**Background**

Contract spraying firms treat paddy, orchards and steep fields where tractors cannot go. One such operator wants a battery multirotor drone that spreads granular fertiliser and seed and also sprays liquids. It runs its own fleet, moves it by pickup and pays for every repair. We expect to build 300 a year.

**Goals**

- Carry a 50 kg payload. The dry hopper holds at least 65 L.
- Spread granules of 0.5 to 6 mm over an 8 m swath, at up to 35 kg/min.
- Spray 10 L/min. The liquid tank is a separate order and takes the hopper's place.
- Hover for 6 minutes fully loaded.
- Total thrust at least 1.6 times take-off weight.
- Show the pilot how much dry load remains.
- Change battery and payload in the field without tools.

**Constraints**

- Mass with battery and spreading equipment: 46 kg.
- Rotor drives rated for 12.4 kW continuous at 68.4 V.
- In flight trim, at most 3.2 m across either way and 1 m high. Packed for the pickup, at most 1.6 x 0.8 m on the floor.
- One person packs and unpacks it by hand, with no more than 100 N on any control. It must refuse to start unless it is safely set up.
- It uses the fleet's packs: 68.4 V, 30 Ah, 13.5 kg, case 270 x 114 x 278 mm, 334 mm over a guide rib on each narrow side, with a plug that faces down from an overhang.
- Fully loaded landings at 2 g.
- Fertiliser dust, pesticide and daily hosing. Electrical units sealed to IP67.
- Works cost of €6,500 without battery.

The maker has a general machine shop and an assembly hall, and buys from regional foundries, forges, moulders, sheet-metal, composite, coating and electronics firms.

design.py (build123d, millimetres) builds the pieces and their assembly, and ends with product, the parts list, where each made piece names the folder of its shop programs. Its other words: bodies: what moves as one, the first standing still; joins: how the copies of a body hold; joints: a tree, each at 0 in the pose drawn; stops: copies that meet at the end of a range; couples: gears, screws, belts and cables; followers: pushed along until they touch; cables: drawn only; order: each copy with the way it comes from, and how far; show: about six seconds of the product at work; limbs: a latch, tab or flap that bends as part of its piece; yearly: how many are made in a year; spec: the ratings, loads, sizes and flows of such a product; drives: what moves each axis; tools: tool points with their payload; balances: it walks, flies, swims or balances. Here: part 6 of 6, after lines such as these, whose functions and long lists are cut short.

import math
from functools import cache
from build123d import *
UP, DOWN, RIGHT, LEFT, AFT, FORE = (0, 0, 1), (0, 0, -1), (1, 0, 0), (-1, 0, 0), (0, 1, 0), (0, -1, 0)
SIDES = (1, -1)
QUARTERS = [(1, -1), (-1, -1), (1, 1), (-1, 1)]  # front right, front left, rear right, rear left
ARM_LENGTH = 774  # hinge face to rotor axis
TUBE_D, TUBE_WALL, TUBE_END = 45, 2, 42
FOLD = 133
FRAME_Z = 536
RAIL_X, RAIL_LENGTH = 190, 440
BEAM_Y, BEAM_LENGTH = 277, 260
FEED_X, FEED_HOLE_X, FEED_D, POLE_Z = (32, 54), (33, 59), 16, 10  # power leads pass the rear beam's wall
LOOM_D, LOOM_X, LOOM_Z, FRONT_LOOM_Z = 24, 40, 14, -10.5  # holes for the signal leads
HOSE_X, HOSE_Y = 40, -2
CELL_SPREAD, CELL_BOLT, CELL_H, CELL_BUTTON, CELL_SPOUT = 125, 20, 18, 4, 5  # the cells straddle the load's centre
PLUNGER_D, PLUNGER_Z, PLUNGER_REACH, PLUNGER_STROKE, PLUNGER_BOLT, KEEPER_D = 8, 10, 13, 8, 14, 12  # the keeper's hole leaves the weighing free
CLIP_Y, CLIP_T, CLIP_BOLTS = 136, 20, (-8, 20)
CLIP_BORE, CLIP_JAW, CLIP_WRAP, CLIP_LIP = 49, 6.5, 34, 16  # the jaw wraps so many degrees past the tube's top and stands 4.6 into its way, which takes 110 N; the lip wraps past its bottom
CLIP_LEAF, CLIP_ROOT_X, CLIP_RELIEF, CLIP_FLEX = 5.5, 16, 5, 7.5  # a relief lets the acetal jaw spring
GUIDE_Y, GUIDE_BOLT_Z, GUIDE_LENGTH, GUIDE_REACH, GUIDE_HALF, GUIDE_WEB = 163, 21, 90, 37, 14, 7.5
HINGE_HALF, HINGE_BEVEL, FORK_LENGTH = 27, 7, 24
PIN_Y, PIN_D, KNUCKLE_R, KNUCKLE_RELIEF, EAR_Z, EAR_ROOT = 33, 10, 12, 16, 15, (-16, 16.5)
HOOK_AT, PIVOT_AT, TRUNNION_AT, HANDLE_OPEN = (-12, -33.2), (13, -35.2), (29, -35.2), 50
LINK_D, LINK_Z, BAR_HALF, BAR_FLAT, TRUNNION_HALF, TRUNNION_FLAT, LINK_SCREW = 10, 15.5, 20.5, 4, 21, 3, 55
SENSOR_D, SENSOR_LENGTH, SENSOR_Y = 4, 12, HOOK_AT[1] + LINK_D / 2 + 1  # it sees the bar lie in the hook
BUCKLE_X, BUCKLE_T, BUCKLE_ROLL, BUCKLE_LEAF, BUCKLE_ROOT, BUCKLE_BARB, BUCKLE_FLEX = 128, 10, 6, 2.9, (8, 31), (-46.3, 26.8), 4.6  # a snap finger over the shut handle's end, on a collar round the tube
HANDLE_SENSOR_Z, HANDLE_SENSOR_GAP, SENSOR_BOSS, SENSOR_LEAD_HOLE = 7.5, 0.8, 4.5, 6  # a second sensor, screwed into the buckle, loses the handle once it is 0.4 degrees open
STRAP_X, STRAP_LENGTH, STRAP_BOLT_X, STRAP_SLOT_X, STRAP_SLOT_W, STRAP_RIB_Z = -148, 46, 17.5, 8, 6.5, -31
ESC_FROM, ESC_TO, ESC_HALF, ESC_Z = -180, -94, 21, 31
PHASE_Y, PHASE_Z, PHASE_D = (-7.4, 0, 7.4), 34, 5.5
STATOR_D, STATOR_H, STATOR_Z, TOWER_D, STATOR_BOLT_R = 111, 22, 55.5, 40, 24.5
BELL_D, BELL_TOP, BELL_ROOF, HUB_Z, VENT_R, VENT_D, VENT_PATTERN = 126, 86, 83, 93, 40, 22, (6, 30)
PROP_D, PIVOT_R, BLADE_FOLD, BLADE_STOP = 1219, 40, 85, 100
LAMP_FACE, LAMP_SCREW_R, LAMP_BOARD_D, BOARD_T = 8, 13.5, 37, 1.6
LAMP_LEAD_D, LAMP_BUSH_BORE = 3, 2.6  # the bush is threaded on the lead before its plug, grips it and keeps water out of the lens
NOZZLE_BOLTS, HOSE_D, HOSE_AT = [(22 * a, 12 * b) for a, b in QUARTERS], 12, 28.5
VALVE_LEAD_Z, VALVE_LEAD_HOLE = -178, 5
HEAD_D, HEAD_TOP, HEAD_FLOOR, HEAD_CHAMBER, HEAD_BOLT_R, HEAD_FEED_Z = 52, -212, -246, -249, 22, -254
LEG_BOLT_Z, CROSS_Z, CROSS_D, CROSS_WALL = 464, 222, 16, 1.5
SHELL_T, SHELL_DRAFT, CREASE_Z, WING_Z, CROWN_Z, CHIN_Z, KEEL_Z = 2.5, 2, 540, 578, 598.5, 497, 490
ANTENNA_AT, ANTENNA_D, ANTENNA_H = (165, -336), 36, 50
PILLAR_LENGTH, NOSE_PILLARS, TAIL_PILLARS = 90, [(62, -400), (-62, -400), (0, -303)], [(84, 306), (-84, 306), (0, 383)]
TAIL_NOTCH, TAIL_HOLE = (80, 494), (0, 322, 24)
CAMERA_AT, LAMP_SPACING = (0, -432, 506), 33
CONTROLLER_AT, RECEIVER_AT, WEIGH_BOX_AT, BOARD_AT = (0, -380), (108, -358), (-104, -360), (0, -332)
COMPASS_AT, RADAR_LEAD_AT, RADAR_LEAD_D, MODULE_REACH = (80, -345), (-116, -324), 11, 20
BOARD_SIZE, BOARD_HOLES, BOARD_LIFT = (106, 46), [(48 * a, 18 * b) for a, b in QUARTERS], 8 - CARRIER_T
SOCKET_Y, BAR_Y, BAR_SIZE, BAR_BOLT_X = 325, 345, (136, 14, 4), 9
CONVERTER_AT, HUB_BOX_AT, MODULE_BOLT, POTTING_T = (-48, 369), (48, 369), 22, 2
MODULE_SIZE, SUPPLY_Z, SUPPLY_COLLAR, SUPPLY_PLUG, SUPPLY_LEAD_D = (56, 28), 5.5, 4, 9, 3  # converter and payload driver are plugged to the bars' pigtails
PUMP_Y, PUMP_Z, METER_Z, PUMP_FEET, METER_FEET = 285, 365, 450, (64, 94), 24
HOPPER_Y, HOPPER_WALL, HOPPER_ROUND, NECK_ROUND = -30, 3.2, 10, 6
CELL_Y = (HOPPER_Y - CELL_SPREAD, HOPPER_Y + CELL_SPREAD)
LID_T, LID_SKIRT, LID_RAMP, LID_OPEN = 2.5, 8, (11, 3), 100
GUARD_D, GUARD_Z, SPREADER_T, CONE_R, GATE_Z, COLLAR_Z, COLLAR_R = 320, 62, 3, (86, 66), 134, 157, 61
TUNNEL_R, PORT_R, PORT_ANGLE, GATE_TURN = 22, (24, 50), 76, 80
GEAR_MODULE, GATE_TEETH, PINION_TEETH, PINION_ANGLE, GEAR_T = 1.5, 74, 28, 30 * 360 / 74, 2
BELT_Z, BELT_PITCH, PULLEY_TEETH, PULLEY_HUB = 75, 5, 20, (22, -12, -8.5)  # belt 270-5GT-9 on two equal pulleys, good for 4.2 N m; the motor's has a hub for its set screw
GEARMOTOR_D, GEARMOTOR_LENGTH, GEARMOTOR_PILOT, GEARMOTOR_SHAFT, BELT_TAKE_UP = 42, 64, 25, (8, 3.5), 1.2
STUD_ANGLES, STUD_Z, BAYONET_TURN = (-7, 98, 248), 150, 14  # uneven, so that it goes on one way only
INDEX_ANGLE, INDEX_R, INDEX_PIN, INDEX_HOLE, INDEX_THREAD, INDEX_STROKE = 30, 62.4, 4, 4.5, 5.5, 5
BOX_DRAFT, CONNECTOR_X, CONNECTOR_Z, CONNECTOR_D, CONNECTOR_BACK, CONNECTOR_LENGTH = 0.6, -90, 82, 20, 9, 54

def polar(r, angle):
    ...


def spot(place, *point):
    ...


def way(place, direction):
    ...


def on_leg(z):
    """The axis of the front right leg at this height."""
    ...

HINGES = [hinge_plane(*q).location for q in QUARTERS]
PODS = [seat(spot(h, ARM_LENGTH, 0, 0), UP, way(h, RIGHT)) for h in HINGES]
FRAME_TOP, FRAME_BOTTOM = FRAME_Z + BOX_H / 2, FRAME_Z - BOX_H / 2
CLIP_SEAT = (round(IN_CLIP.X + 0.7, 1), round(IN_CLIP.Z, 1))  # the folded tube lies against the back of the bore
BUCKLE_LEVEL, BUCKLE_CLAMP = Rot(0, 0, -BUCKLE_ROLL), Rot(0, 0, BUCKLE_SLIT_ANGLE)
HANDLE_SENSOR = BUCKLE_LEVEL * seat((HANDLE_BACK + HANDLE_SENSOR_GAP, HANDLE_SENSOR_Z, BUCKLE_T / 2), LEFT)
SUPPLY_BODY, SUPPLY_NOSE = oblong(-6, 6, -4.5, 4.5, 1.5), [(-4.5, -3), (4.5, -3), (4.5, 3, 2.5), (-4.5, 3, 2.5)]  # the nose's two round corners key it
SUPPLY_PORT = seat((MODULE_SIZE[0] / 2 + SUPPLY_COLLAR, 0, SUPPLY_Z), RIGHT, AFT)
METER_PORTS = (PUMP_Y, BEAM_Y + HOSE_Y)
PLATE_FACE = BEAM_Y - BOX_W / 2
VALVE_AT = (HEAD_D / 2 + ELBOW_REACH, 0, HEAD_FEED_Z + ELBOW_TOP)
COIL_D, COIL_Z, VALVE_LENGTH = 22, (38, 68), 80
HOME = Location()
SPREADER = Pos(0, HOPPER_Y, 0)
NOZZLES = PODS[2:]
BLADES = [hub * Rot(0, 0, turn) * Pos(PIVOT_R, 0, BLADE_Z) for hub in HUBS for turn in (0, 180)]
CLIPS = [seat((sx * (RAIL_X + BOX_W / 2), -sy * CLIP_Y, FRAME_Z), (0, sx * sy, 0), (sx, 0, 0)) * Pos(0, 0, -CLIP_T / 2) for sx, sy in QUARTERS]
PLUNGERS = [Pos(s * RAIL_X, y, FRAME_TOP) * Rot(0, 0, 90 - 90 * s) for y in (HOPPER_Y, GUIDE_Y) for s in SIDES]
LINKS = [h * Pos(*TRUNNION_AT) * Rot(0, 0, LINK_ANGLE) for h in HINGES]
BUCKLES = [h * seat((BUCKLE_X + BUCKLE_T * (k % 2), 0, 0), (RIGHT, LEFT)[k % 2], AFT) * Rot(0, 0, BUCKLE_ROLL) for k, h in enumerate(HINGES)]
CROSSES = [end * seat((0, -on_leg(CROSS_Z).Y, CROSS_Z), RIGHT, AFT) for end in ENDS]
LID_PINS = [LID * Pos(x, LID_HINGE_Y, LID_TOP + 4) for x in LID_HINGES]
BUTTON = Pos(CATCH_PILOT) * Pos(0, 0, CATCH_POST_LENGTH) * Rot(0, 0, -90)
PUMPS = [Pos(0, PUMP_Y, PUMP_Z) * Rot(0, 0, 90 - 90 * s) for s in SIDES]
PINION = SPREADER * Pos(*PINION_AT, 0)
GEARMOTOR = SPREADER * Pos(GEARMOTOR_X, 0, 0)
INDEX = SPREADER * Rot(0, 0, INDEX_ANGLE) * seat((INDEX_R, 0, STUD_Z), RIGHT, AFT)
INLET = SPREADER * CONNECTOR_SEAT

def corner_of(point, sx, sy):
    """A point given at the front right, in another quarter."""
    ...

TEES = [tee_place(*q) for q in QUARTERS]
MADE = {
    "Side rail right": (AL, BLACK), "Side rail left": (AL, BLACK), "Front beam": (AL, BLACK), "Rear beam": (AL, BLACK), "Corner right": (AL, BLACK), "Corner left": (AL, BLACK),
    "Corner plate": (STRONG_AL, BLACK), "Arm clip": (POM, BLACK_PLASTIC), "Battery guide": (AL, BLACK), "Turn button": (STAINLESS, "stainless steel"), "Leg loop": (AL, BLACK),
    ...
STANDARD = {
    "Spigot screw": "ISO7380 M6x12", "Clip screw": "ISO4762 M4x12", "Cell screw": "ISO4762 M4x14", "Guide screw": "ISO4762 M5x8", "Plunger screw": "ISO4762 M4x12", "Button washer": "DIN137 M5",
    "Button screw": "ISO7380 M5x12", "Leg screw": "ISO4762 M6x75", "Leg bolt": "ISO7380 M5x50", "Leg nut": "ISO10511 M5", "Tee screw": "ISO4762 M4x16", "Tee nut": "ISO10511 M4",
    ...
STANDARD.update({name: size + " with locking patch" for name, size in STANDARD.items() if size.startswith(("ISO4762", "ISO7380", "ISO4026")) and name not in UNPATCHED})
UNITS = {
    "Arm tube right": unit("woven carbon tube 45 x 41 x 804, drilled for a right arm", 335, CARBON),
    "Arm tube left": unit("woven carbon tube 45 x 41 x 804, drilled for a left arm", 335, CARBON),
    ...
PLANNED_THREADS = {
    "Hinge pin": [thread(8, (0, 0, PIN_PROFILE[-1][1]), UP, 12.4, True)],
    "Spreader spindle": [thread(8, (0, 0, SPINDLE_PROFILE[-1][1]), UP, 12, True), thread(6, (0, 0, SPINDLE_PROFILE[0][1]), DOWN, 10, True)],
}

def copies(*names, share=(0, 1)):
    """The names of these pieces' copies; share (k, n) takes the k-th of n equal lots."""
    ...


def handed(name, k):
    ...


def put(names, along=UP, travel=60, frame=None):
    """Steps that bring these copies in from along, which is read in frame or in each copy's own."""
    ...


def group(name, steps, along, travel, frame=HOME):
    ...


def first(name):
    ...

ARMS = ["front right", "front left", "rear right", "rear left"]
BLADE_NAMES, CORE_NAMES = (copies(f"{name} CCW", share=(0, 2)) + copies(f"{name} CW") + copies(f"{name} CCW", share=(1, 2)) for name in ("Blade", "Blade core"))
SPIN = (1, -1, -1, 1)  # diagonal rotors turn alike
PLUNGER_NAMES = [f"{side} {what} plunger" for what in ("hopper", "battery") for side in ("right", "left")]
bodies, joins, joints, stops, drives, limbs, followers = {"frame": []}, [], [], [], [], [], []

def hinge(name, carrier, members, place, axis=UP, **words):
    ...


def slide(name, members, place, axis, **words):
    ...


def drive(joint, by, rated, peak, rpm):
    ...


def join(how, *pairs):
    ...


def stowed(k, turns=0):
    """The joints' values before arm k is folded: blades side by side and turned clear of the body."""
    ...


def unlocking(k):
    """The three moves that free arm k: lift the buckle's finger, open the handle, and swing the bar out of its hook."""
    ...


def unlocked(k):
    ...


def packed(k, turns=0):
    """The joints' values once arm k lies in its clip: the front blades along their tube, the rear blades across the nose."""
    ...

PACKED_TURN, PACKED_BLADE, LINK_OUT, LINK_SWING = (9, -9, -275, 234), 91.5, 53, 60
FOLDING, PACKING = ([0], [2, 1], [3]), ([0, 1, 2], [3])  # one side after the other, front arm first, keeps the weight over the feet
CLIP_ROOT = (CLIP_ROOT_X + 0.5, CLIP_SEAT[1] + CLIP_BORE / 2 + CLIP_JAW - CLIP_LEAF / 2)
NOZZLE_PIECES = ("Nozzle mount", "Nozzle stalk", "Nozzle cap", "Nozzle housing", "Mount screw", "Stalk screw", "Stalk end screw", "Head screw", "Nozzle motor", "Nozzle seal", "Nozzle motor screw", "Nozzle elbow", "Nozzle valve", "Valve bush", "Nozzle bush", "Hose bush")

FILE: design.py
for k, side in enumerate(ARMS):
    def own(*names):
        return copies(*names, share=(k, 4))

    arm, tube, handle, socket, blades = f"{side} arm", handed("Arm tube", k), handed("Lock handle", k), own("Tube socket")[0], BLADE_NAMES[2 * k:2 * k + 2]
    members = [tube, *own("Tube socket", "Hinge bush", "Tube screw", "Handle pin", "Lock buckle", "Buckle screw", "Handle sensor", "Motor saddle", "Saddle pin", "Motor cap", "Strap saddle", "Pod strap", "Pod deck", "Controller housing", "Speed controller", "Motor base", "Stator",
                          "Clamp screw", "Strap screw", "Housing screw", "Saddle screw", "Stator screw", "Motor bearing outer", "Wave spring", "Lamp base", "Lamp board", "Lamp screw", "Lamp lens", "Lamp bush", "Lead bush", "Phase gland")]
    before = {**({**stowed(k - 2), **unlocked(k - 2), f"{ARMS[k - 2]} arm": FOLD} if k > 1 else {}), **stowed(k), **unlocked(k)}
    hinge(arm, "frame", members + (copies(*NOZZLE_PIECES, share=(k - 2, 2)) if k > 1 else []), HINGES[k] * Pos(0, PIN_Y, 0), range=[0, FOLD], after=before, holds_by=own("Lock bar", "Hinge fork"))
    hinge(f"{side} handle", arm, [handle, *own("Pivot bush", "Trunnion bush")], HINGES[k] * Pos(*PIVOT_AT), DOWN, range=[0, HANDLE_OPEN], after=unlocking(k)[0], holds_by=[*own("Lock buckle"), handle])
    hinge(f"{side} link", f"{side} handle", own("Lock trunnion", "Lock bar", "Link spring", "Link screw", "Link nut"), LINKS[k], range=[0, LINK_SWING], holds_by="hand")
    hinge(f"{side} rotor", arm, own("Motor bell", "Magnet ring", "Motor shaft", "Shaft spacer", "Bearing tube", "End washer", "Motor bearing inner", "Shaft screw", "Propeller hub", "Hub plate", "Hub screw", "Blade washer", "Blade bolt", "Nut washer", "Blade nut"), PODS[k] * Pos(0, 0, HUB_Z))
    drive(f"{side} rotor", own("Stator", "Magnet ring"), 13, 23, 3200)  # 440 N of thrust take 23 N m at this speed; loaded hover is 12 N m at 2300 rpm
    for b, blade in enumerate(blades):
        hinge(f"{side} blade {b + 1}", f"{side} rotor", [blade, CORE_NAMES[2 * k + b], own("Blade tang")[b], own("Blade bush")[b]], BLADES[2 * k + b], range=[-BLADE_STOP, BLADE_STOP], holds_by=[own("Blade washer")[2 * b + 1], blade])
        join("overmould", (blade, CORE_NAMES[2 * k + b]), (blade, own("Blade tang")[b]), (blade, own("Blade bush")[b]))
        join("press", (own("Blade bush")[b], own("Blade tang")[b]))
    stops += [{"joint": arm, "at": 0, "between": [socket, *own("Hinge fork")]}, {"joint": arm, "at": FOLD, "between": [tube, *own("Arm clip")]}, *[{"joint": f"{side} handle", "at": at, "between": [handle, socket]} for at in (0, HANDLE_OPEN)]]
    finger = (BUCKLE_ROOT[0] - 0.5, BUCKLE_ROOT[1] + BUCKLE_LEAF / 2, BUCKLE_T / 2)
    limbs.append({"name": f"{side} buckle", "of": own("Lock buckle")[0], "box": [[-70, BUCKLE_BARB[1] - 0.4, -1], [finger[0], 40, BUCKLE_T + 1]], "at": list(spot(BUCKLES[k], *finger)), "axis": list(way(BUCKLES[k], DOWN)), "range": [0, BUCKLE_FLEX]})
    followers.append({"joint": f"{side} link", "between": own("Lock bar", "Hinge fork"), "pushed": True})
    limbs.append({"name": f"{side} clip", "of": own("Arm clip")[0], "box": [[CLIP_ROOT[0], CLIP_SEAT[1] + CLIP_BORE / 2 - CLIP_RELIEF + 0.4, -1], [CLIP_SEAT[0] + 30, CLIP_SEAT[1] + 40, CLIP_T + 1]], "at": list(spot(CLIPS[k], *CLIP_ROOT, CLIP_T / 2)),
                  "axis": list(way(CLIPS[k], UP)), "range": [0, CLIP_FLEX]})
    followers.append({"joint": f"{side} clip", "between": [*own("Arm clip"), tube], "toward": -1})
    join("press", *[(bush, socket) for bush in own("Hinge bush")], *[(dowel, handed("Corner", k)) for dowel in own("Fork dowel")], own("Handle pin", "Tube socket"), own("Saddle pin", "Motor saddle"), own("Motor shaft", "Motor bell"),
         (own("Motor bearing outer")[0], *own("Motor base")), *[(inner, *own("Motor shaft")) for inner in own("Motor bearing inner")])
    join("glue", (tube, socket), own("Magnet ring", "Motor bell"), own("Speed controller", "Controller housing"))  # epoxy
    join("glue", (*own("Lamp base"), tube), own("Lamp lens", "Lamp base"), own("Lock sensor", "Hinge fork"))  # neutral silicone, which is cut to change the part
    join("press", *[(bush, handle) for bush in own("Pivot bush", "Trunnion bush")])
    join("clamp", (*own("Lock buckle"), tube), (*own("Motor cap"), tube), (*own("Pod strap"), tube), (*own("Tee clamp"), f"Leg loop-{k % 2 + 1}"), (*own("Tee clamp"), f"Cross tube-{k // 2 + 1}"))
    join("press", (*own("Foot sleeve"), f"Leg loop-{k % 2 + 1}"), own("Board standoff") + ["Nose deck-1"])
    join("press", own("Power plug", "Power socket"), own("Return plug", "Power socket"))  # a plug is held by its sprung contact and pulls out by hand
    join("solder", *[(*own("Power socket"), bar) for bar in copies("Busbar")])
    join("press", (*own("Hopper foot"), f"Hopper skid-{k % 2 + 1}"))
    join("rests", own("Hopper foot", "Load cell"))
    slide(PLUNGER_NAMES[k], own("Plunger pin"), PLUNGERS[k] * Pos(0, 0, PLUNGER_Z), RIGHT, range=[0, PLUNGER_STROKE], holds_by=own("Plunger body", "Plunger pin"))
    join("crimp", *[(nut, handed("Side rail", k % 2)) for nut in own("Rail nut")])

for k, side in enumerate(("right", "left")):
    def own(*names):
        return copies(*names, share=(k, 2))

    hinge(f"{side} nozzle", f"rear {side} arm", own("Nozzle rotor", "Atomiser disc", "Atomiser nut"), NOZZLES[k] * Pos(0, 0, HEAD_FLOOR))
    drive(f"{side} nozzle", own("Nozzle motor", "Nozzle rotor"), 0.27, 0.34, 14000)  # this torque throws 8 L/min at 10500 rpm, or 6 L/min at full speed; the liquid carries the heat off
    hinge(f"{side} pump", "frame", own("Pump impeller"), PUMPS[k] * Pos(HOSE_X, 0, 0), RIGHT)
    drive(f"{side} pump", own("Pump case", "Pump impeller"), 0.026, 0.05, 9000)  # 1.3 bar at shut-off; line and valve take 0.8 bar at 8 L/min
    join("glue", own("Nozzle stalk", "Nozzle mount"), own("Nozzle stalk", "Nozzle cap"))
    join("press", own("Hose bush", "Nozzle mount"), own("Valve bush", "Nozzle stalk"), (*own("Spindle bearing outer"), "Spreader housing-1"))
    join("press", own("Nozzle valve", "Nozzle elbow"))  # the elbow's collet grips the stem

hinge("lid button", "frame", ["Turn button-1"], BUTTON, holds_by=["Button washer-1", "Turn button-1"])
hinge("lid", "frame", copies("Hopper lid", "Lid gasket", "Hinge flap", "Lid screw"), LID_PINS[0], RIGHT, range=[0, LID_OPEN], after={"lid button": 180}, holds_by=["Hinge base-1", "Hinge flap-1"])
hinge("spreader disc", "frame", copies("Spreader spindle", "Spreading disc", "Disc hub", "V-ring", "Spindle pulley", "Spindle bearing inner", "Distance tube", "Agitator", "Agitator nut", "Disc washer", "Disc nut"), SPREADER * Pos(0, 0, BELT_Z))
hinge("spreader motor", "frame", copies("Gearmotor shaft", "Motor pulley", "Pulley screw"), GEARMOTOR * Pos(0, 0, BELT_Z))
hinge("gate", "frame", copies("Metering gate"), SPREADER * Pos(0, 0, GATE_Z), range=[0, GATE_TURN])
hinge("gate servo", "frame", copies("Servo output", "Gate pinion", "Pinion screw"), PINION * Pos(0, 0, GATE_Z))
drive("spreader disc", ["Gearmotor-1", "Gearmotor shaft-1"], 2.6, 3.5, 1300)  # the open gate passes 40 kg/min, which take 1.9 N m at 600 rpm and 2.5 at 800; one filling warms the closed-in motor by about 25 K
drive("gate", ["Servo case-1", "Servo output-1"], 4, 7, 7)
slide("battery", ["Battery-1"], Pos(0, GUIDE_Y, FRAME_Z), UP, range=[0, 300], comes_out=True, holds_by=["Plunger pin-3", "Battery-1"], after={name: PLUNGER_STROKE for name in PLUNGER_NAMES[2:]})
stops.append({"joint": "battery", "at": 0, "between": ["Battery-1", "Battery guide-1"]})
slide("spreader plunger", ["Index pin-1"], INDEX, UP, range=[0, INDEX_STROKE], holds_by=["Index body-1", "Index pin-1"])
join("overmould", ("Spreading disc-1", "Disc hub-1"))
join("press", ("Lip seal-1", "Spreader housing-1"), ("V-ring-1", "Disc hub-1"))
join("snap", *[(grommet, "Rear beam-1") for grommet in copies("Grommet", "Hose grommet")], *zip(copies("Loom grommet"), ["Front beam-1"] * 2 + ["Rear beam-1"]), ("Deck grommet-1", "Nose deck-1"))
join("crimp", *zip(copies("Beam nut"), ["Front beam-1"] * 2 + ["Rear beam-1"] * 4), *[(nut, "Front beam-1") for nut in copies("Gusset nut")], *[(nut, "Rear beam-1") for nut in copies("Brace nut")],
     *[(nut, "Hopper-1") for nut in copies("Hopper nut", "Catch nut")])
join("glue", ("Damping pad-1", "Nose deck-1"), ("Flight controller-1", "Damping pad-1"), ("Throat gasket-1", "Spreader collar-1"), ("Lid gasket-1", "Hopper lid-1"), ("Cover gasket-1", "Belt cover-1"),
     ("Busbar potting-1", "Busbar-1"))
join("glue", ("Battery socket-1", "Tail deck-1"))  # its flange is bedded in neutral silicone, which is cut to change it
join("press", *[(cap, "Busbar potting-1") for cap in copies("Terminal cap")])
join("press", ("Supply plug-1", "Converter-1"), ("Supply plug-2", "Payload driver-1"))  # held by their seals and contacts

def frame_order():
    def end(k):
        return first(("Front beam-1", "Rear beam-1")[k]) + put(f"Corner right-{k + 1}", RIGHT, 45, HOME) + put(f"Corner left-{k + 1}", LEFT, 45, HOME)

    return [*end(0), *put(copies("Side rail right", "Side rail left"), AFT, 45), *group("rear end", end(1), AFT, 45), *put(copies("Rail nut", "Beam nut", "Gusset nut", "Brace nut", "Grommet", "Loom grommet", "Hose grommet", "Fork dowel"), travel=15), *plate_order(1),
            *put(copies("Arm clip"), RIGHT, 20), *put(copies("Clip screw")), *put(copies("Load cell")), *put(copies("Cell screw"), travel=20), *put(copies("Battery guide"), RIGHT, 20), *put(copies("Guide screw"), travel=50),
            *[step for k in range(1, 5) for step in put([f"Plunger body-{k}", f"Plunger pin-{k}"], UP, 25, HOME)], *put(copies("Plunger screw"), travel=25)]


def plate_order(side):
    """The upper (0) or lower (1) corner plates. The upper ones close the wells once the arms' leads are drawn through."""
    return put(copies("Corner plate", share=(side, 2)), (UP, DOWN)[side], 20, HOME) + put(copies("Spigot screw", share=(side, 2)), travel=20)


def gear_order():
    def leg(k):
        loop, steps = f"Leg loop-{k + 1}", first(f"Leg loop-{k + 1}")
        for q, socket in zip((k, k + 2), (("Leg socket right-1", "Leg socket left-2"), ("Leg socket left-1", "Leg socket right-2"))[k]):
            steps += [{"put": [f"Foot sleeve-{q + 1}"], "along": loop}, *put(f"Tee clamp-{q + 1}", AFT, 320), *put(socket, AFT, 50, TEES[q]), *put(f"Leg bolt-{q + 1}"), *put(f"Leg nut-{q + 1}", travel=15)]
        return steps

    def cross(k):
        cheeks, screws = copies(("Front cheek", "Rear cheek")[k]), copies("Radar screw")
        return [*first(f"Cross tube-{k + 1}"), *put(cheeks[0], UP, 220), *put(cheeks[1], DOWN, 220), *put(f"Obstacle radar-{k + 1}", RIGHT), *(put("Height radar-1", FORE) if k == 0 else []),
                *put(screws[8:] if k else screws[:8], travel=25), *put(copies("Cheek screw", share=(k, 2)), travel=15)]

    steps = [*leg(0), *group("front cross", cross(0), LEFT, 50), *group("rear cross", cross(1), LEFT, 50), *group("left leg", leg(1), LEFT, 50), *put(copies("Tee screw"), travel=25), *put(copies("Tee nut"), travel=15)]
    return [*group("landing gear", steps, DOWN, 40), *put(copies("Leg screw"), travel=85)]


def nozzle_order(k):
    def own(*names):
        return copies(*names, share=(k, 2))

    motor = [*first(*own("Nozzle motor")), *put(own("Nozzle rotor"), DOWN), *put(own("Nozzle seal"), DOWN)]
    head = [*first(*own("Nozzle housing")), *group(f"nozzle motor {k + 1}", motor, UP, 80), *put(own("Nozzle motor screw"), travel=30), *put(own("Nozzle cap")), *put(own("Head screw")), *put(own("Nozzle elbow"), RIGHT, 20),
            *put(own("Nozzle valve"), travel=20), *put(own("Atomiser disc"), DOWN, 20), *put(own("Atomiser nut"), travel=15)]
    return [*put(own("Nozzle mount"), DOWN), *put(own("Mount screw")), *put(own("Nozzle bush", "Hose bush"), travel=70), *put(own("Nozzle stalk"), DOWN), *put(own("Stalk screw", "Valve bush"), travel=15),
            *group(f"nozzle head {k + 1}", head, DOWN, 40), *put(own("Stalk end screw"), travel=15)]


def arm_order(k):
    def own(*names):
        return copies(*names, share=(k, 4))

    side, outer, inner = ARMS[k], own("Motor bearing outer"), own("Motor bearing inner")
    fork = [*first(*own("Hinge fork")), *put(own("Lock sensor"), travel=15)]
    bell = [*first(*own("Motor bell")), *put(own("Magnet ring"), DOWN, 40), *put(own("Motor shaft"), travel=70), *put(own("Shaft spacer"), DOWN)]
    motor = [*first(*own("Motor base")), *put([outer[0], inner[0]], DOWN, 25), *put(own("Bearing tube"), travel=40), *put(own("Wave spring"), travel=20), *put([outer[1], inner[1]], UP, 25), *put(own("Stator"), travel=40), *put(own("Stator screw"), travel=30),
             *group(f"{side} bell", bell, UP, 60), *put(own("End washer"), DOWN, 20), *put(own("Shaft screw"), travel=25)]
    deck = first(*own("Pod deck")) + put(own("Lead bush"), travel=20)
    pod = [*first(*own("Controller housing")), *put(own("Speed controller"), DOWN, 25), *put(own("Phase gland"), DOWN, 15), *group(f"{side} deck", deck, DOWN, 15), *put(own("Housing screw"), travel=20), *group(f"{side} motor", motor, UP, 20),
           *group(f"{side} saddle", first(*own("Motor saddle")) + put(own("Saddle pin"), travel=10), DOWN, 25), *put(own("Strap saddle"), DOWN, 25), *put(own("Saddle screw"), travel=40)]
    lamp = [*first(*own("Lamp base")), *put(own("Lamp bush"), travel=20), *put(own("Lamp board"), travel=15), *put(own("Lamp screw"), travel=15), *put(own("Lamp lens"), travel=20)]
    arm = [*first(*own("Tube socket")), *put(own("Hinge bush"), travel=30), *put(handed("Arm tube", k), RIGHT, 75), *put(own("Tube screw"), travel=15), *put(own("Lock buckle"), RIGHT, ARM_LENGTH, HINGES[k]),
           *put(own("Buckle screw"), travel=16), *put(own("Handle sensor"), travel=15), *group(f"{side} lamp", lamp, RIGHT, 25, PODS[k]), *group(f"{side} pod", pod, UP, 30), *put(own("Pod strap", "Motor cap"), DOWN, 30), *put(own("Strap screw", "Clamp screw"), travel=40), *(nozzle_order(k - 2) if k > 1 else [])]
    upward = (0, 0, way(HINGES[k], UP).Z)
    handle = first(handed("Lock handle", k)) + put(own("Pivot bush", "Trunnion bush"), travel=10)
    lock = [{"group": f"{side} lever", "steps": handle}, {"put": [f"@{side} lever"], "path": [list(way(HINGES[k], RIGHT) * 25), list(way(HINGES[k], FORE) * 40)]}, *put(own("Handle pin"), upward, 45),
            *put(own("Lock trunnion"), upward), *put(own("Lock bar"), upward)]
    for name, travel in (("Link nut", 1), ("Link spring", 3), ("Link screw", LINK_SCREW + 1)):
        lock += [{"put": [copy], "path": [list(way(LINKS[k], RIGHT) * travel), list(way(LINKS[k], UP) * 45 * s)]} for copy, s in zip(own(name), SIDES)]
    return [*group(f"{side} fork", fork, RIGHT, 20, HINGES[k]), *put(own("Fork screw"), travel=45), *group(f"{side} boom", arm, RIGHT, 40, HINGES[k]), *put(own("Hinge pin"), travel=75), *put(own("Hinge washer"), travel=20),
            *put(own("Hinge nut"), travel=20), *lock]


def propeller_order(k):
    def own(*names):
        return copies(*names, share=(k, 4))

    washers, steps = own("Blade washer"), first(*own("Propeller hub"))
    steps += put(washers[0::2], travel=25)
    for b in range(2):
        inserts = first(own("Blade tang")[b]) + put(own("Blade bush")[b], travel=20) + put(CORE_NAMES[2 * k + b], travel=20)
        steps += group(f"blade {2 * k + b + 1}", inserts + put(BLADE_NAMES[2 * k + b], travel=40), UP, 30)
    steps += [*put(washers[1::2], travel=15), *put(own("Hub plate"), travel=15), *put(own("Blade bolt"), travel=45), *put(own("Nut washer"), travel=20), *put(own("Blade nut"), travel=20)]
    return [*group(f"{ARMS[k]} propeller", steps, UP, 30), *put(own("Hub screw"), travel=45)]


def tail_order():
    pumps = [*first("Pump tee-1"), *[s for k in (1, 2) for s in group(f"pump {k}", [{"put": [f"Pump case-{k}", f"Pump impeller-{k}"]}], RIGHT, 20, PUMPS[k - 1])], *put("Pump plate-1", travel=15),
             *put("Flow meter-1", AFT, 20), *put(copies("Pump screw"), travel=15)]
    bars = [*first("Busbar-1"), *put(copies("Power socket"), travel=15), *put("Busbar-2", travel=15), {"put": ["Busbar potting-1"], "in_place": "poured"}]
    deck = [*first("Tail deck-1"), *put("Battery socket-1", travel=70), *put(copies("Socket screw"), travel=15), *put(copies("Socket nut"), travel=40), *group("busbars", bars, AFT, 30), *put(copies("Busbar screw"), travel=25),
            *put(copies("Terminal cap"), travel=15), *put(copies("Converter", "Payload driver"), travel=40), *put(copies("Tail screw")[3:], travel=15), *put(copies("Supply plug"), travel=15),
            *put(copies("Tail brace"), DOWN, 60, HOME), *put(copies("Brace screw")[:4], travel=15)]
    return [{"group": "pumps", "steps": pumps}, {"put": ["@pumps"], "path": [[0, -70, 0], [0, 0, 320]]}, *put(copies("Plate screw"), travel=20), *group("tail", deck, AFT, 60), *put(copies("Deck screw")[2:], travel=20),
            *put(copies("Brace bolt") + copies("Brace screw")[4:], travel=20)]


def closing_order():
    """Once the arms are on: their leads are plugged in, and the tail and the corners' wells are shut."""
    tub = [*first("Tail tub-1"), *put(copies("Pillar")[4:], travel=100), *put(copies("Tub screw"), travel=15)]
    plugs = [{"put": [f"Power plug-{k + 1}", f"Return plug-{k + 1}"], "path": [[0, -15, 0], [0, 0, -60], [0, 130, 0]]} for k in range(4)]
    return [*plugs, {"group": "tub", "steps": tub}, {"put": ["@tub"], "path": [[0, 8, 0], [0, 0, -60], [0, 130, 0]]}, *put(copies("Tail screw")[:3], travel=15), *plate_order(0)]


def nose_order():
    deck = [*first("Nose deck-1"), *put("Deck grommet-1", travel=15), *put(copies("Board standoff"), DOWN, 15), *put("Adapter board-1", travel=15), *put(copies("Board screw"), travel=15), *put("Damping pad-1", travel=15), *put("Flight controller-1", travel=25),
            *put(copies("Camera body", "Camera lens", "Head lamp"), UP, 40, HOME), *put(copies("Receiver", "Weighing box"), travel=30), *put(copies("Module screw"), travel=15), *put(copies("Nose gusset"), UP, 40, HOME),
            *put(copies("Gusset screw"), travel=15), *put("Pillar-4", travel=30), *put("Mast screw-1", travel=15), *put("Compass-1", travel=15)]
    cover = [*first("Nose cover-1"), *put(copies("Antenna"), travel=20), *put(copies("Antenna nut"), travel=50)]
    return [*group("nose deck", deck, FORE, 50), *put(copies("Deck screw")[:2], travel=20), *put(copies("Gusset bolt"), travel=20), *put("Nose tray-1", DOWN, 70), *put(copies("Pillar")[:3], travel=50),
            *put(copies("Tray screw"), travel=30), *group("nose cover", cover, UP, 80), *put(copies("Cover screw"), travel=15)]


def past(plungers, name, travel):
    """Lowers a copy or group between a pair of plungers, which give way."""
    return [{**put(name, UP, travel, HOME)[0], "aside": {f"Plunger pin-{k + 1}": list(way(PLUNGERS[k], RIGHT) * PLUNGER_STROKE) for k in plungers}}]


def hopper_order():
    outer, inner = copies("Spindle bearing outer"), copies("Spindle bearing inner")
    motor = [{"put": copies("Gearmotor", "Gearmotor shaft")}, *put("Motor plate-1", DOWN, 25), *put(copies("Gearmotor screw"), travel=15), *put("Motor pulley-1", DOWN, 20), *put("Pulley screw-1", travel=10)]
    collar = first("Spreader collar-1") + put("Throat gasket-1", travel=25)
    cover = first("Belt cover-1") + put("Cover gasket-1", travel=15)
    disc = first("Disc hub-1") + put("Spreading disc-1", DOWN, 30) + put("V-ring-1", travel=20)
    spreader = [*first("Spreader housing-1"), *put([outer[0], inner[0]], DOWN, 35), *put("Distance tube-1", travel=55), *put([outer[1], inner[1]], UP, 25), *put("Lip seal-1", travel=15), *put("Spreader spindle-1", travel=110),
                *put(copies("Servo case", "Servo output"), DOWN, 85, HOME), *put(copies("Servo screw"), travel=65), *put("Horn seal-1", travel=15), *put(copies("Motor post"), DOWN, 60), *put(copies("Post screw", share=(0, 2)), travel=15),
                *put("Metering gate-1", travel=30), *put("Gate pinion-1", travel=15), *put(copies("Pinion screw"), travel=15), *group("collar", collar, UP, 35), *put(copies("Collar screw"), travel=75),
                *group("disc motor", motor, DOWN, 95), *put(copies("Post screw", share=(1, 2)), travel=15), *put("Agitator-1", travel=20), *put("Agitator nut-1", travel=20), *put("Spindle pulley-1", DOWN, 55),
                {"put": ["Drive belt-1"], "in_place": "wound"},  # the endless belt is looped over the spindle's pulley and slid on to the motor's
                *put("Panel nut-1", DOWN, 40, HOME), *put("Spreader socket-1", travel=15),
                *group("belt cover", cover, DOWN, 35), *put(copies("Belt cover screw"), travel=15), *group("disc", disc, DOWN, 40), *put("Disc washer-1", travel=15), *put("Disc nut-1", travel=15)]
    skids = [step for k in range(2) for step in group(f"skid {k + 1}", first(f"Hopper skid-{k + 1}") + put(copies("Hopper foot")[k::2], DOWN, 15), DOWN, 20)]
    lid = [*first("Hopper lid-1"), *put("Lid gasket-1", DOWN, 15), *[step for k in (1, 2) for step in put([f"Hinge base-{k}", f"Hinge flap-{k}"], travel=15)], *put(copies("Lid screw"), travel=15)]
    hopper = [*first("Hopper-1"), *put(copies("Hopper nut", "Catch nut"), travel=15), *put(copies("Throat screw"), travel=20), *skids, *put(copies("Skid screw"), travel=20), *put("Catch post-1", travel=20), *group("lid", lid, UP, 25),
              *[step for name in ("Turn button-1", "Button washer-1", "Button screw-1", "Hopper handle-1") for step in put(name, travel=30)], *put(copies("Hopper screw"), travel=15)]
    bayonet = {**put("@spreader", DOWN, 180, HOME)[0], "turn": {"at": list(SPREADER.position), "axis": list(DOWN), "angle": BAYONET_TURN}}
    return [{"group": "hopper", "steps": hopper}, *past((0, 1), "@hopper", 520), {"group": "spreader", "steps": spreader}, bayonet, *put(copies("Index body", "Index pin"), travel=20), *put("Spreader plug-1", travel=20)]


order = [*frame_order(), *tail_order(), *[step for k in range(4) for step in arm_order(k)], *closing_order(), *gear_order(), *nose_order(), *hopper_order(), *[step for k in range(4) for step in propeller_order(k)],
         *past((2, 3), "Battery-1", 320)]


# ---------------------------------------------------------------- cables and hoses
# Rails
#   12 V, 8 A: twin converter on the busbars > left trunk > adapter board, where each outlet has its own resettable fuse.
#   12 V, 2 A: the converter's second channel > left trunk > flight controller alone, which takes either channel through a diode.
# Drives
#   Nozzle motors 7.3 A peak, pumps 0.5 A, disc motor 7.3 A: one fused channel each of the payload driver.
#   Each nozzle valve (12 V, 0.5 A): an output of the payload driver, by two more cores in its nozzle's lead. It opens 5 s before a dry pump starts, and shuts as the pump stops.
#   The spreader's seven-pole 15 A plug takes the disc motor's three phases and the gate servo's supply (12 V, 1.5 A), ground, command and feedback.
# Signals
#   An arm's signal lead carries the motors' CAN bus, which serves nothing else, and 12 V for its lamp. The load cells reach the weighing box.
#   Each arm lock has two sensors (12 V): the fork's sees the bar in its hook and reaches the adapter board; the buckle's sees the handle pressed home and reports through that arm's speed controller.
#   Front and height radar, camera, weighing box and flight controller plug into the adapter board, on the payload's CAN bus; link, compass and antennas into the flight controller.
#   The right trunk takes that bus and 12 V to the payload driver, and through it to the flow meter, the rear radar and the battery socket's CAN pins.
# Sealing: the covers only shed water and drain. Every unit under them is potted or sealed, and the adapter board is varnished and has sealed plugs.
# Stop: the hand controller stops all drives over the link; arming needs both sensors of all four arm locks; the battery's switch cuts every rail.

BEND = 3.3  # a cable's bend radius in diameters
POWER_D, POWER_LANE, HOSE_LANE, NOZZLE_LANE, SIGNAL_LANE = 7, (3.6, 6.3), (0, -5.5), (-8.6, -3.6), (9, 0)  # across and up, where they cross a hinge
# Leads and hose lie in a wide twist in each tube, which draws tight as the arm folds and springs back as it opens. The hose needs 84 mm and has 104, a power lead 85 and 147.
TWIST_FROM, TWIST_TO, TWIST_TURNS, TWIST_STEPS, TWIST_ROOM, TWIST_EASE = -746, -199, 5, 60, 18.5, 16
BOARD_TOP = FRAME_BOTTOM + BOARD_LIFT + BOARD_T
BOARD_PLUGS = {**{f"{end} {side} arm": (s * x, -15) for end, x in (("front", 7), ("rear", 20)) for side, s in zip(("right", "left"), SIDES)},
               **{f"{end} {side} lock": (s * x, 0) for end, x in (("front", 34), ("rear", 45)) for side, s in zip(("right", "left"), SIDES)},
               "right trunk": (35, -15), "left trunk": (-35, -13.5), "controller": (4, 13.5), "arm locks": (19, 15), "camera": (34, 15), "weighing box": (-14, 15), "radar": (-30, 15)}
cables = []


def cable(d, *runs, finish="black rubber", coil=()):
    """A cable along these runs of (body, corners), with every corner rounded; it sweeps through the points of coil."""
    way_points = [(body, Vector(p)) for body, points in runs for p in points]
    through = []
    for k, (body, here) in enumerate(way_points):
        back = (here - way_points[k - 1][1] if k else way_points[1][1] - here).normalized()
        ahead = (way_points[k + 1][1] - here).normalized() if k + 1 < len(way_points) else back
        turn = math.acos(min(back.dot(ahead), 1))
        if turn < 0.02 or here in coil:
            through.append([body, list(here), list((back + ahead).normalized())])
            continue
        r, inward, steps = BEND * d, (ahead - back * back.dot(ahead)).normalized(), math.ceil(turn / 0.55)
        start = here - back * r * math.tan(turn / 2)
        for a in (turn * i / steps for i in range(steps + 1)):
            through.append([body, list(start + back * r * math.sin(a) + inward * r * (1 - math.cos(a))), list(back * math.cos(a) + inward * math.sin(a))])
    cables.append({"d": d, "finish": finish, "through": through})


def in_frame(d, *points, **words):
    cable(d, ("frame", points), **words)


def arch(a, b, z):
    return [a, (a[0], a[1], z), (b[0], b[1], z), b]


def board_plug(name):
    return BOARD_AT[0] + BOARD_PLUGS[name][0], BOARD_AT[1] + BOARD_PLUGS[name][1], BOARD_TOP


def in_corner(k, *points):
    """Points of the front right corner's plan, with their height from the frame's middle, at corner k."""
    sx, sy = QUARTERS[k]
    return [Vector(sx * (RAIL_X + x), sy * (BEAM_Y - y), FRAME_Z + z) for x, y, z in points]


def in_arm(k, *points):
    """Points along arm k from its rotor's axis, across it toward the hinge pin, and up."""
    hand = math.copysign(1, way(PODS[k], AFT).dot(way(HINGES[k], AFT)))
    return [spot(PODS[k], x, hand * across, up) for x, across, up in points]


def behind_fork(k, back, across, up):
    return in_arm(k, (-ARM_LENGTH - FORK_LENGTH - back, across, up))


def arm_lead(d, k, before, lane, beyond, **words):
    """A lead that comes through the frame, crosses hinge k in its lane and goes on down the tube."""
    r, first_angle = math.hypot(*lane), math.degrees(math.atan2(lane[1], lane[0]))
    shares = [i / TWIST_STEPS for i in range(1, TWIST_STEPS)]
    twist = in_arm(k, *[(TWIST_FROM + (TWIST_TO - TWIST_FROM) * t, *polar(r + (TWIST_ROOM - d / 2 - r) * (1 - (2 * t - 1) ** 4), first_angle + 360 * TWIST_TURNS * t)) for t in shares])
    cable(d, ("frame", before + in_arm(k, (-ARM_LENGTH - 4, *lane))), (f"{ARMS[k]} arm", in_arm(k, (TWIST_FROM - TWIST_EASE, *lane)) + twist + in_arm(k, (TWIST_TO + TWIST_EASE, *lane), *beyond)), coil=twist, **words)


def to_controller(along, across, up):
    return [(STRAP_X + along, across, up), (STRAP_X + along, across, ESC_Z)]


def from_nose(k, plug, lane, z):
    """From a plug in the nose into the front beam, on the side of front corner k."""
    x = QUARTERS[k][0] * (LOOM_X + lane[0])
    return [Vector(p) for p in [*plug, (x, -320, z), (x, -303.5, FRAME_Z + lane[1]), (x, -BEAM_Y - lane[0], FRAME_Z + lane[1])]]


def over(plug, z):
    return [plug, (plug[0], plug[1], z)]


def beam_to_rail(k, lane):
    return in_corner(k, (-36, -lane[0], lane[1]), (lane[0], 38, lane[1]))


def from_tail(k, port, lane, x):
    """From the underside of a module in the tail, up in front of the battery socket and into the rear beam."""
    z = FRAME_Z + LOOM_Z + 4
    return [Vector(p) for p in (port, (port[0], port[1], 497), (x, 299.5, 497), (x, 299.5, z), (QUARTERS[k][0] * 6 + x, 268.8, z))] + in_corner(k, (-112, lane[0], lane[1]))


DRIVER_FLOOR, CONVERTER_FLOOR = FRAME_TOP - 44, FRAME_TOP - 26
for k, side in enumerate(ARMS):
    sx, sy = QUARTERS[k]
    front, rear, hand, arm = k % 2, k % 2 + 2, side.split()[1], f"{side} arm"
    for pole, colour in zip(SIDES, ("#b3261e plastic", "black rubber")):
        x, lane, high, (across, up) = sx * FEED_X[sy > 0], -4.8 * sy, 2 + pole * 4.4, (pole * POWER_LANE[0], POWER_LANE[1])
        power = [Vector(x, BAR_Y - 32, FRAME_Z + pole * POLE_Z), Vector(x, BEAM_Y - lane, FRAME_Z + pole * POLE_Z), *in_corner(rear, (-100, lane, high))]
        if sy > 0:
            power += in_corner(k, (-40, lane, high)) + behind_fork(k, 28, across, up)
        else:
            power += in_corner(rear, (-36, lane, high), (pole * 4.8, 42, 10)) + in_corner(k, (pole * 4.8, 22, 10)) + behind_fork(k, 6, across, up)
        arm_lead(POWER_D, k, power, (across, up), to_controller(-1, across, 1.5), finish=colour)
    if sy > 0:
        signal = from_nose(front, over(board_plug(arm), 555), (5, -12), 555) + beam_to_rail(front, (5, -12)) + in_corner(k, (5, 42, -12)) + behind_fork(k, 16, *SIGNAL_LANE)
        lock = from_nose(front, over(board_plug(f"{side} lock"), 541), (-5.5, -14), 541)[:2]
        lock += from_nose(front, [], (-5.5, -14), 541)[1:] + beam_to_rail(front, (-5.5, -14)) + in_corner(k, (-5.5, 40, -14))
    else:
        signal = from_nose(k, over(board_plug(arm), 553), (5, -7), 553) + in_corner(k, (-38, -5, -7)) + behind_fork(k, 26, *SIGNAL_LANE)
        lock = from_nose(k, over(board_plug(f"{side} lock"), 546), (-5, -7), 546)[:2] + from_nose(k, [], (-5, -7), 546)[1:] + in_corner(k, (-38, 5, -7))
    arm_lead(4, k, signal, SIGNAL_LANE, [(STRAP_X - 20, 9, -3), *to_controller(5.5, 2.6, -3)])
    in_frame(2, *lock, *[spot(HINGES[k], x, y, 0) for x, y in ((-FORK_LENGTH - 22, -8.5), (HOOK_AT[0], -8.5), (HOOK_AT[0], SENSOR_Y + SENSOR_LENGTH))])
    eye, wall = BUCKLES[k] * HANDLE_SENSOR, spot(BUCKLES[k] * BUCKLE_LEVEL, -math.sqrt((TWIST_ROOM + 1) ** 2 - HANDLE_SENSOR_Z ** 2), HANDLE_SENSOR_Z, BUCKLE_T / 2)
    cable(2, (arm, [spot(eye, 0, 0, -SENSOR_LENGTH), wall, wall + way(HINGES[k], RIGHT) * (ARM_LENGTH + TWIST_TO - BUCKLE_X), *in_arm(k, *to_controller(-7, 0, 16))]))
    for y in PHASE_Y:
        cable(PHASE_D, (arm, in_arm(k, (ESC_TO, y, PHASE_Z), (-33, y, PHASE_Z), (-33, y, STATOR_Z))))
    cable(LAMP_LEAD_D, (arm, in_arm(k, (STRAP_X + 6, -2.2, ESC_Z), (STRAP_X + 6, -2.2, 8), (-100, 11, 10), (16, 11, 10), (TUBE_END - 6, 0, 0), (TUBE_END + LAMP_FACE + BOARD_T, 0, 0))))
    cell_y, port = CELL_Y[sy > 0], (WEIGH_BOX_AT[0] + sx * 26, WEIGH_BOX_AT[1] - sy * 12, FRAME_BOTTOM + 11)
    lane, high = (0, -7.2 - 2.3 * sy), 569 + 2 * sy
    in_frame(3, *from_nose(front, [port, *over((port[0] + sx * 11, *port[1:]), high)], lane, high), *beam_to_rail(front, lane), (sx * RAIL_X, cell_y, FRAME_Z + lane[1]), (sx * RAIL_X, cell_y, FRAME_TOP - CELL_SPOUT))
    if sy > 0:
        module_x = (HUB_BOX_AT, CONVERTER_AT)[front][0]
        trunk = from_tail(k, (module_x, CONVERTER_AT[1] + 6, (DRIVER_FLOOR, CONVERTER_FLOOR)[front]), (2.7, 15), sx * 2.6) + in_corner(k, (-42, 2.7, 15), (0, 46, -16))
        in_frame(5, *trunk, *reversed(from_nose(front, over(board_plug(f"{hand} trunk"), 537), (0, -16), 537) + beam_to_rail(front, (0, -16))))
        nozzle = from_tail(k, (HUB_BOX_AT[0] + 10 * sx, HUB_BOX_AT[1], DRIVER_FLOOR), (-2.7, 15), sx * 5) + in_corner(k, (-42, -2.7, 15)) + behind_fork(k, 26, *NOZZLE_LANE)
        arm_lead(4, k, nozzle, NOZZLE_LANE, [(-100, -10, -8), (-50, 0, -4), (0, 0, -4), (0, 0, HEAD_FLOOR + 32)])
        hose = [Vector(sx * HOSE_X, METER_PORTS[1], METER_Z + 28), Vector(sx * HOSE_X, METER_PORTS[1], FRAME_Z - 12), *in_corner(k, (-100, 0, -12), (-36, 0, -12))] + behind_fork(k, 29, *HOSE_LANE)
        cable(2, (arm, in_arm(k, (HOSE_AT - COIL_D / 2, 0, VALVE_LEAD_Z), (3.3, 0, VALVE_LEAD_Z), (3.3, 0, HEAD_FLOOR + 32))))
        arm_lead(HOSE_D, k, hose, HOSE_LANE, [(-125, 0, -11), (-50, 0, 14), (HOSE_AT, 0, 14), (HOSE_AT, 0, VALVE_AT[2] + VALVE_LENGTH)])
        in_frame(HOSE_D, (sx * HOSE_X, PUMP_Y, PUMP_Z + 35), (sx * HOSE_X, PUMP_Y, METER_Z - 28))


def out_of_tub(port, x, y):
    return [(HUB_BOX_AT[0] + port[0], HUB_BOX_AT[1] + port[1], DRIVER_FLOOR), (HUB_BOX_AT[0] + port[0], HUB_BOX_AT[1] + port[1], 494), (x, TAIL_HOLE[1] + y, 494)]


for s in SIDES:
    x, y = s * (HUB_BOX_AT[0] + SUPPLY_PORT.position.X + SUPPLY_PLUG / 2), BAR_Y + BAR_SIZE[2] / 2
    for pole, colour in zip(SIDES, ("#b3261e plastic", "black rubber")):
        z, pin = FRAME_Z + pole * POLE_Z, HUB_BOX_AT[1] - 2 * pole
        in_frame(SUPPLY_LEAD_D, (s * BAR_SIZE[0] / 2, y, z), (x, y, z), (x, pin, z), (x, pin, FRAME_TOP - SUPPLY_Z + SUPPLY_BODY[0][1]), finish=colour)
    in_frame(4, *out_of_tub((-20, 5 * s), 7 * s, 0), (7 * s, TAIL_HOLE[1], 420), (s * 101, TAIL_HOLE[1], 420), (s * 101, TAIL_HOLE[1], PUMP_Z + 8), (s * 101, PUMP_Y + 17, PUMP_Z + 8))
    in_frame(3, *arch((s * ANTENNA_AT[0], ANTENNA_AT[1], WING_Z - 11), (s * 42, CONTROLLER_AT[1], 0), 548)[:3], (s * 42 - s * 20, CONTROLLER_AT[1], 548), (s * 22, CONTROLLER_AT[1], FRAME_BOTTOM + 21))
in_frame(3, *out_of_tub((-14, -9), 0, -8), (0, TAIL_HOLE[1] - 8, METER_Z), (0, PLATE_FACE + 33, METER_Z))
in_frame(3, *arch((HUB_BOX_AT[0] - 6, HUB_BOX_AT[1] - 9, DRIVER_FLOOR), (13, SOCKET_Y + 12, FRAME_Z - 20), 504))
in_frame(4, *out_of_tub((18, 8), 0, 7), (0, TAIL_HOLE[1] + 7, 340), (0, 351, 318), spot(CROSSES[1], 14, 68.8, 0))
in_frame(7, *out_of_tub((18, -4), 0, 0), (0, TAIL_HOLE[1], 290), (-60, 180, 270), spot(INLET, 0, 0, CONNECTOR_LENGTH + 40), spot(INLET, 0, 0, CONNECTOR_LENGTH))
in_frame(4, spot(INLET, -2, 0, -CONNECTOR_BACK), spot(INLET, -2, 0, -44), spot(GEARMOTOR, 0, GEARMOTOR_D / 2, 108))
in_frame(3, spot(INLET, 3, 0, -CONNECTOR_BACK), spot(INLET, 3, 0, -29), (*tuple(spot(INLET, 3, 0, -29))[:2], 94))
CONTROLLER_TOP = FRAME_BOTTOM + 21
in_frame(4, *arch(board_plug("controller"), (10, CONTROLLER_AT[1] + 12, CONTROLLER_TOP), 578))
in_frame(3, *arch(board_plug("arm locks"), (19, CONTROLLER_AT[1] + 12, CONTROLLER_TOP), 578))
in_frame(3, *arch(board_plug("weighing box"), (WEIGH_BOX_AT[0] + 37, WEIGH_BOX_AT[1], FRAME_BOTTOM + 11), 579), (WEIGH_BOX_AT[0] + 26, WEIGH_BOX_AT[1], FRAME_BOTTOM + 11))
in_frame(3, *arch(board_plug("camera"), (36, -396, 530), 583)[:2], (40, -394, 583), (40, -394, 530), (36, CAMERA_AT[1] + 24, 529))
in_frame(3, (-20, CAMERA_AT[1] + 20, 535), (-20, CAMERA_AT[1] + 20, 570), *arch((0, 0, 0), (*RECEIVER_AT, FRAME_BOTTOM + 16), 570)[2:])
in_frame(3, *arch((RECEIVER_AT[0], RECEIVER_AT[1] - 14, FRAME_BOTTOM + 16), (22, CONTROLLER_AT[1] - 12, CONTROLLER_TOP), 540))
in_frame(3, *arch((COMPASS_AT[0] - 12, COMPASS_AT[1] - 8, FRAME_BOTTOM + PILLAR_LENGTH), (0, CONTROLLER_AT[1], CONTROLLER_TOP), 560))
behind_leg = [corner_of(tuple(on_leg(z) + Vector(-8, 13.5, 0)), -1, -1) for z in (425, 275)]
cross_y = on_leg(CROSS_Z).Y
in_frame(4, *arch(board_plug("radar"), (*RADAR_LEAD_AT, 476), 586), *behind_leg, (-165, cross_y + 11, CROSS_Z + 4), (-62, cross_y + 11, CROSS_Z + 4), (-42, cross_y + 24, CROSS_Z + 20), (-14, cross_y + 12, CROSS_Z + 26), spot(CROSSES[0], 10.4, 27, -14))
in_frame(3, *[spot(CROSSES[0], x, y, 12) for x, y in ((12.5, 15), (-25, 15), (-25, -21))])


def running(turns):
    """Rotors, spreading disc, pumps and nozzles after so many turns."""
    return {**{f"{side} rotor": 360 * turns * sense for side, sense in zip(ARMS, SPIN)}, "spreader disc": -180 * turns, **{f"{side} {what}": -720 * turns for side in ("right", "left") for what in ("nozzle", "pump")}}

product = {
    "name": "Agri S50 spraying and spreading quadcopter",
    "yearly": 300,
    "pieces": {
        **{name: {"folder": name.lower().replace(" ", "_"), "material": material, "finish": finish, **({"threads": PLANNED_THREADS[name]} if name in PLANNED_THREADS else {})} for name, (material, finish) in MADE.items()},
        **{name: {"bought": size} for name, size in STANDARD.items()},
        **UNITS,
    },
    "bodies": bodies,
    "joins": joins,
    "joints": joints,
    "stops": stops,
    "limbs": limbs,
    "followers": followers,
    "couples": [{"follows": "spreader motor", "drive": "spreader disc", "between": ["Motor pulley-1", "Spindle pulley-1"], "belt": "Drive belt-1"},
                {"follows": "gate servo", "drive": "gate", "ratio": -GATE_TEETH / PINION_TEETH, "between": ["Gate pinion-1", "Metering gate-1"]}],
    "drives": drives,
    "tools": [{"on": "Hopper-1", "at": [0, HOPPER_Y, FRAME_Z], "payload_kg": 50}],
    "balances": True,
    "cables": cables,
    "order": order,
    "show": [{"light": True, "move": {**running(1), "gate": GATE_TURN}, "seconds": 0.7, "steady": True}, {"move": running(4), "seconds": 1.6, "steady": True}, {"move": {**running(5), "gate": 0}, "seconds": 0.7, "steady": True},
             {"move": {joint: value for k in range(4) for joint, value in stowed(k, 5).items()}, "seconds": 0.7},
             *[{"move": {joint: value for k in range(4) for joint, value in unlocking(k)[step].items()}, "seconds": 0.3} for step in range(3)],
             *[{"move": {joint: value for k in step for joint, value in ((f"{ARMS[k]} arm", FOLD), (f"{ARMS[k]} buckle", 0))}, "seconds": 0.7} for step in FOLDING],
             *[{"move": {joint: value for k in step for joint, value in packed(k, 5).items()}, "seconds": 0.6} for step in PACKING]],
    "spec": {"grams": 46000, "volts": 68.4, "watts": 12400,
             "flows": [{"of": "water", "bar": 1.3, "in": list(spot(n, HOSE_AT, 0, VALVE_AT[2] + VALVE_LENGTH - 2)), "out": list(spot(n, 9, 0, HEAD_FEED_Z - 11)), "bore": 4} for n in NOZZLES],
             "loads": [*[{"on": hub, "newtons": 440, "way": list(UP)} for hub in copies("Propeller hub")[:1]], {"on": "Hopper-1", "newtons": 490, "way": list(DOWN)}]},
}
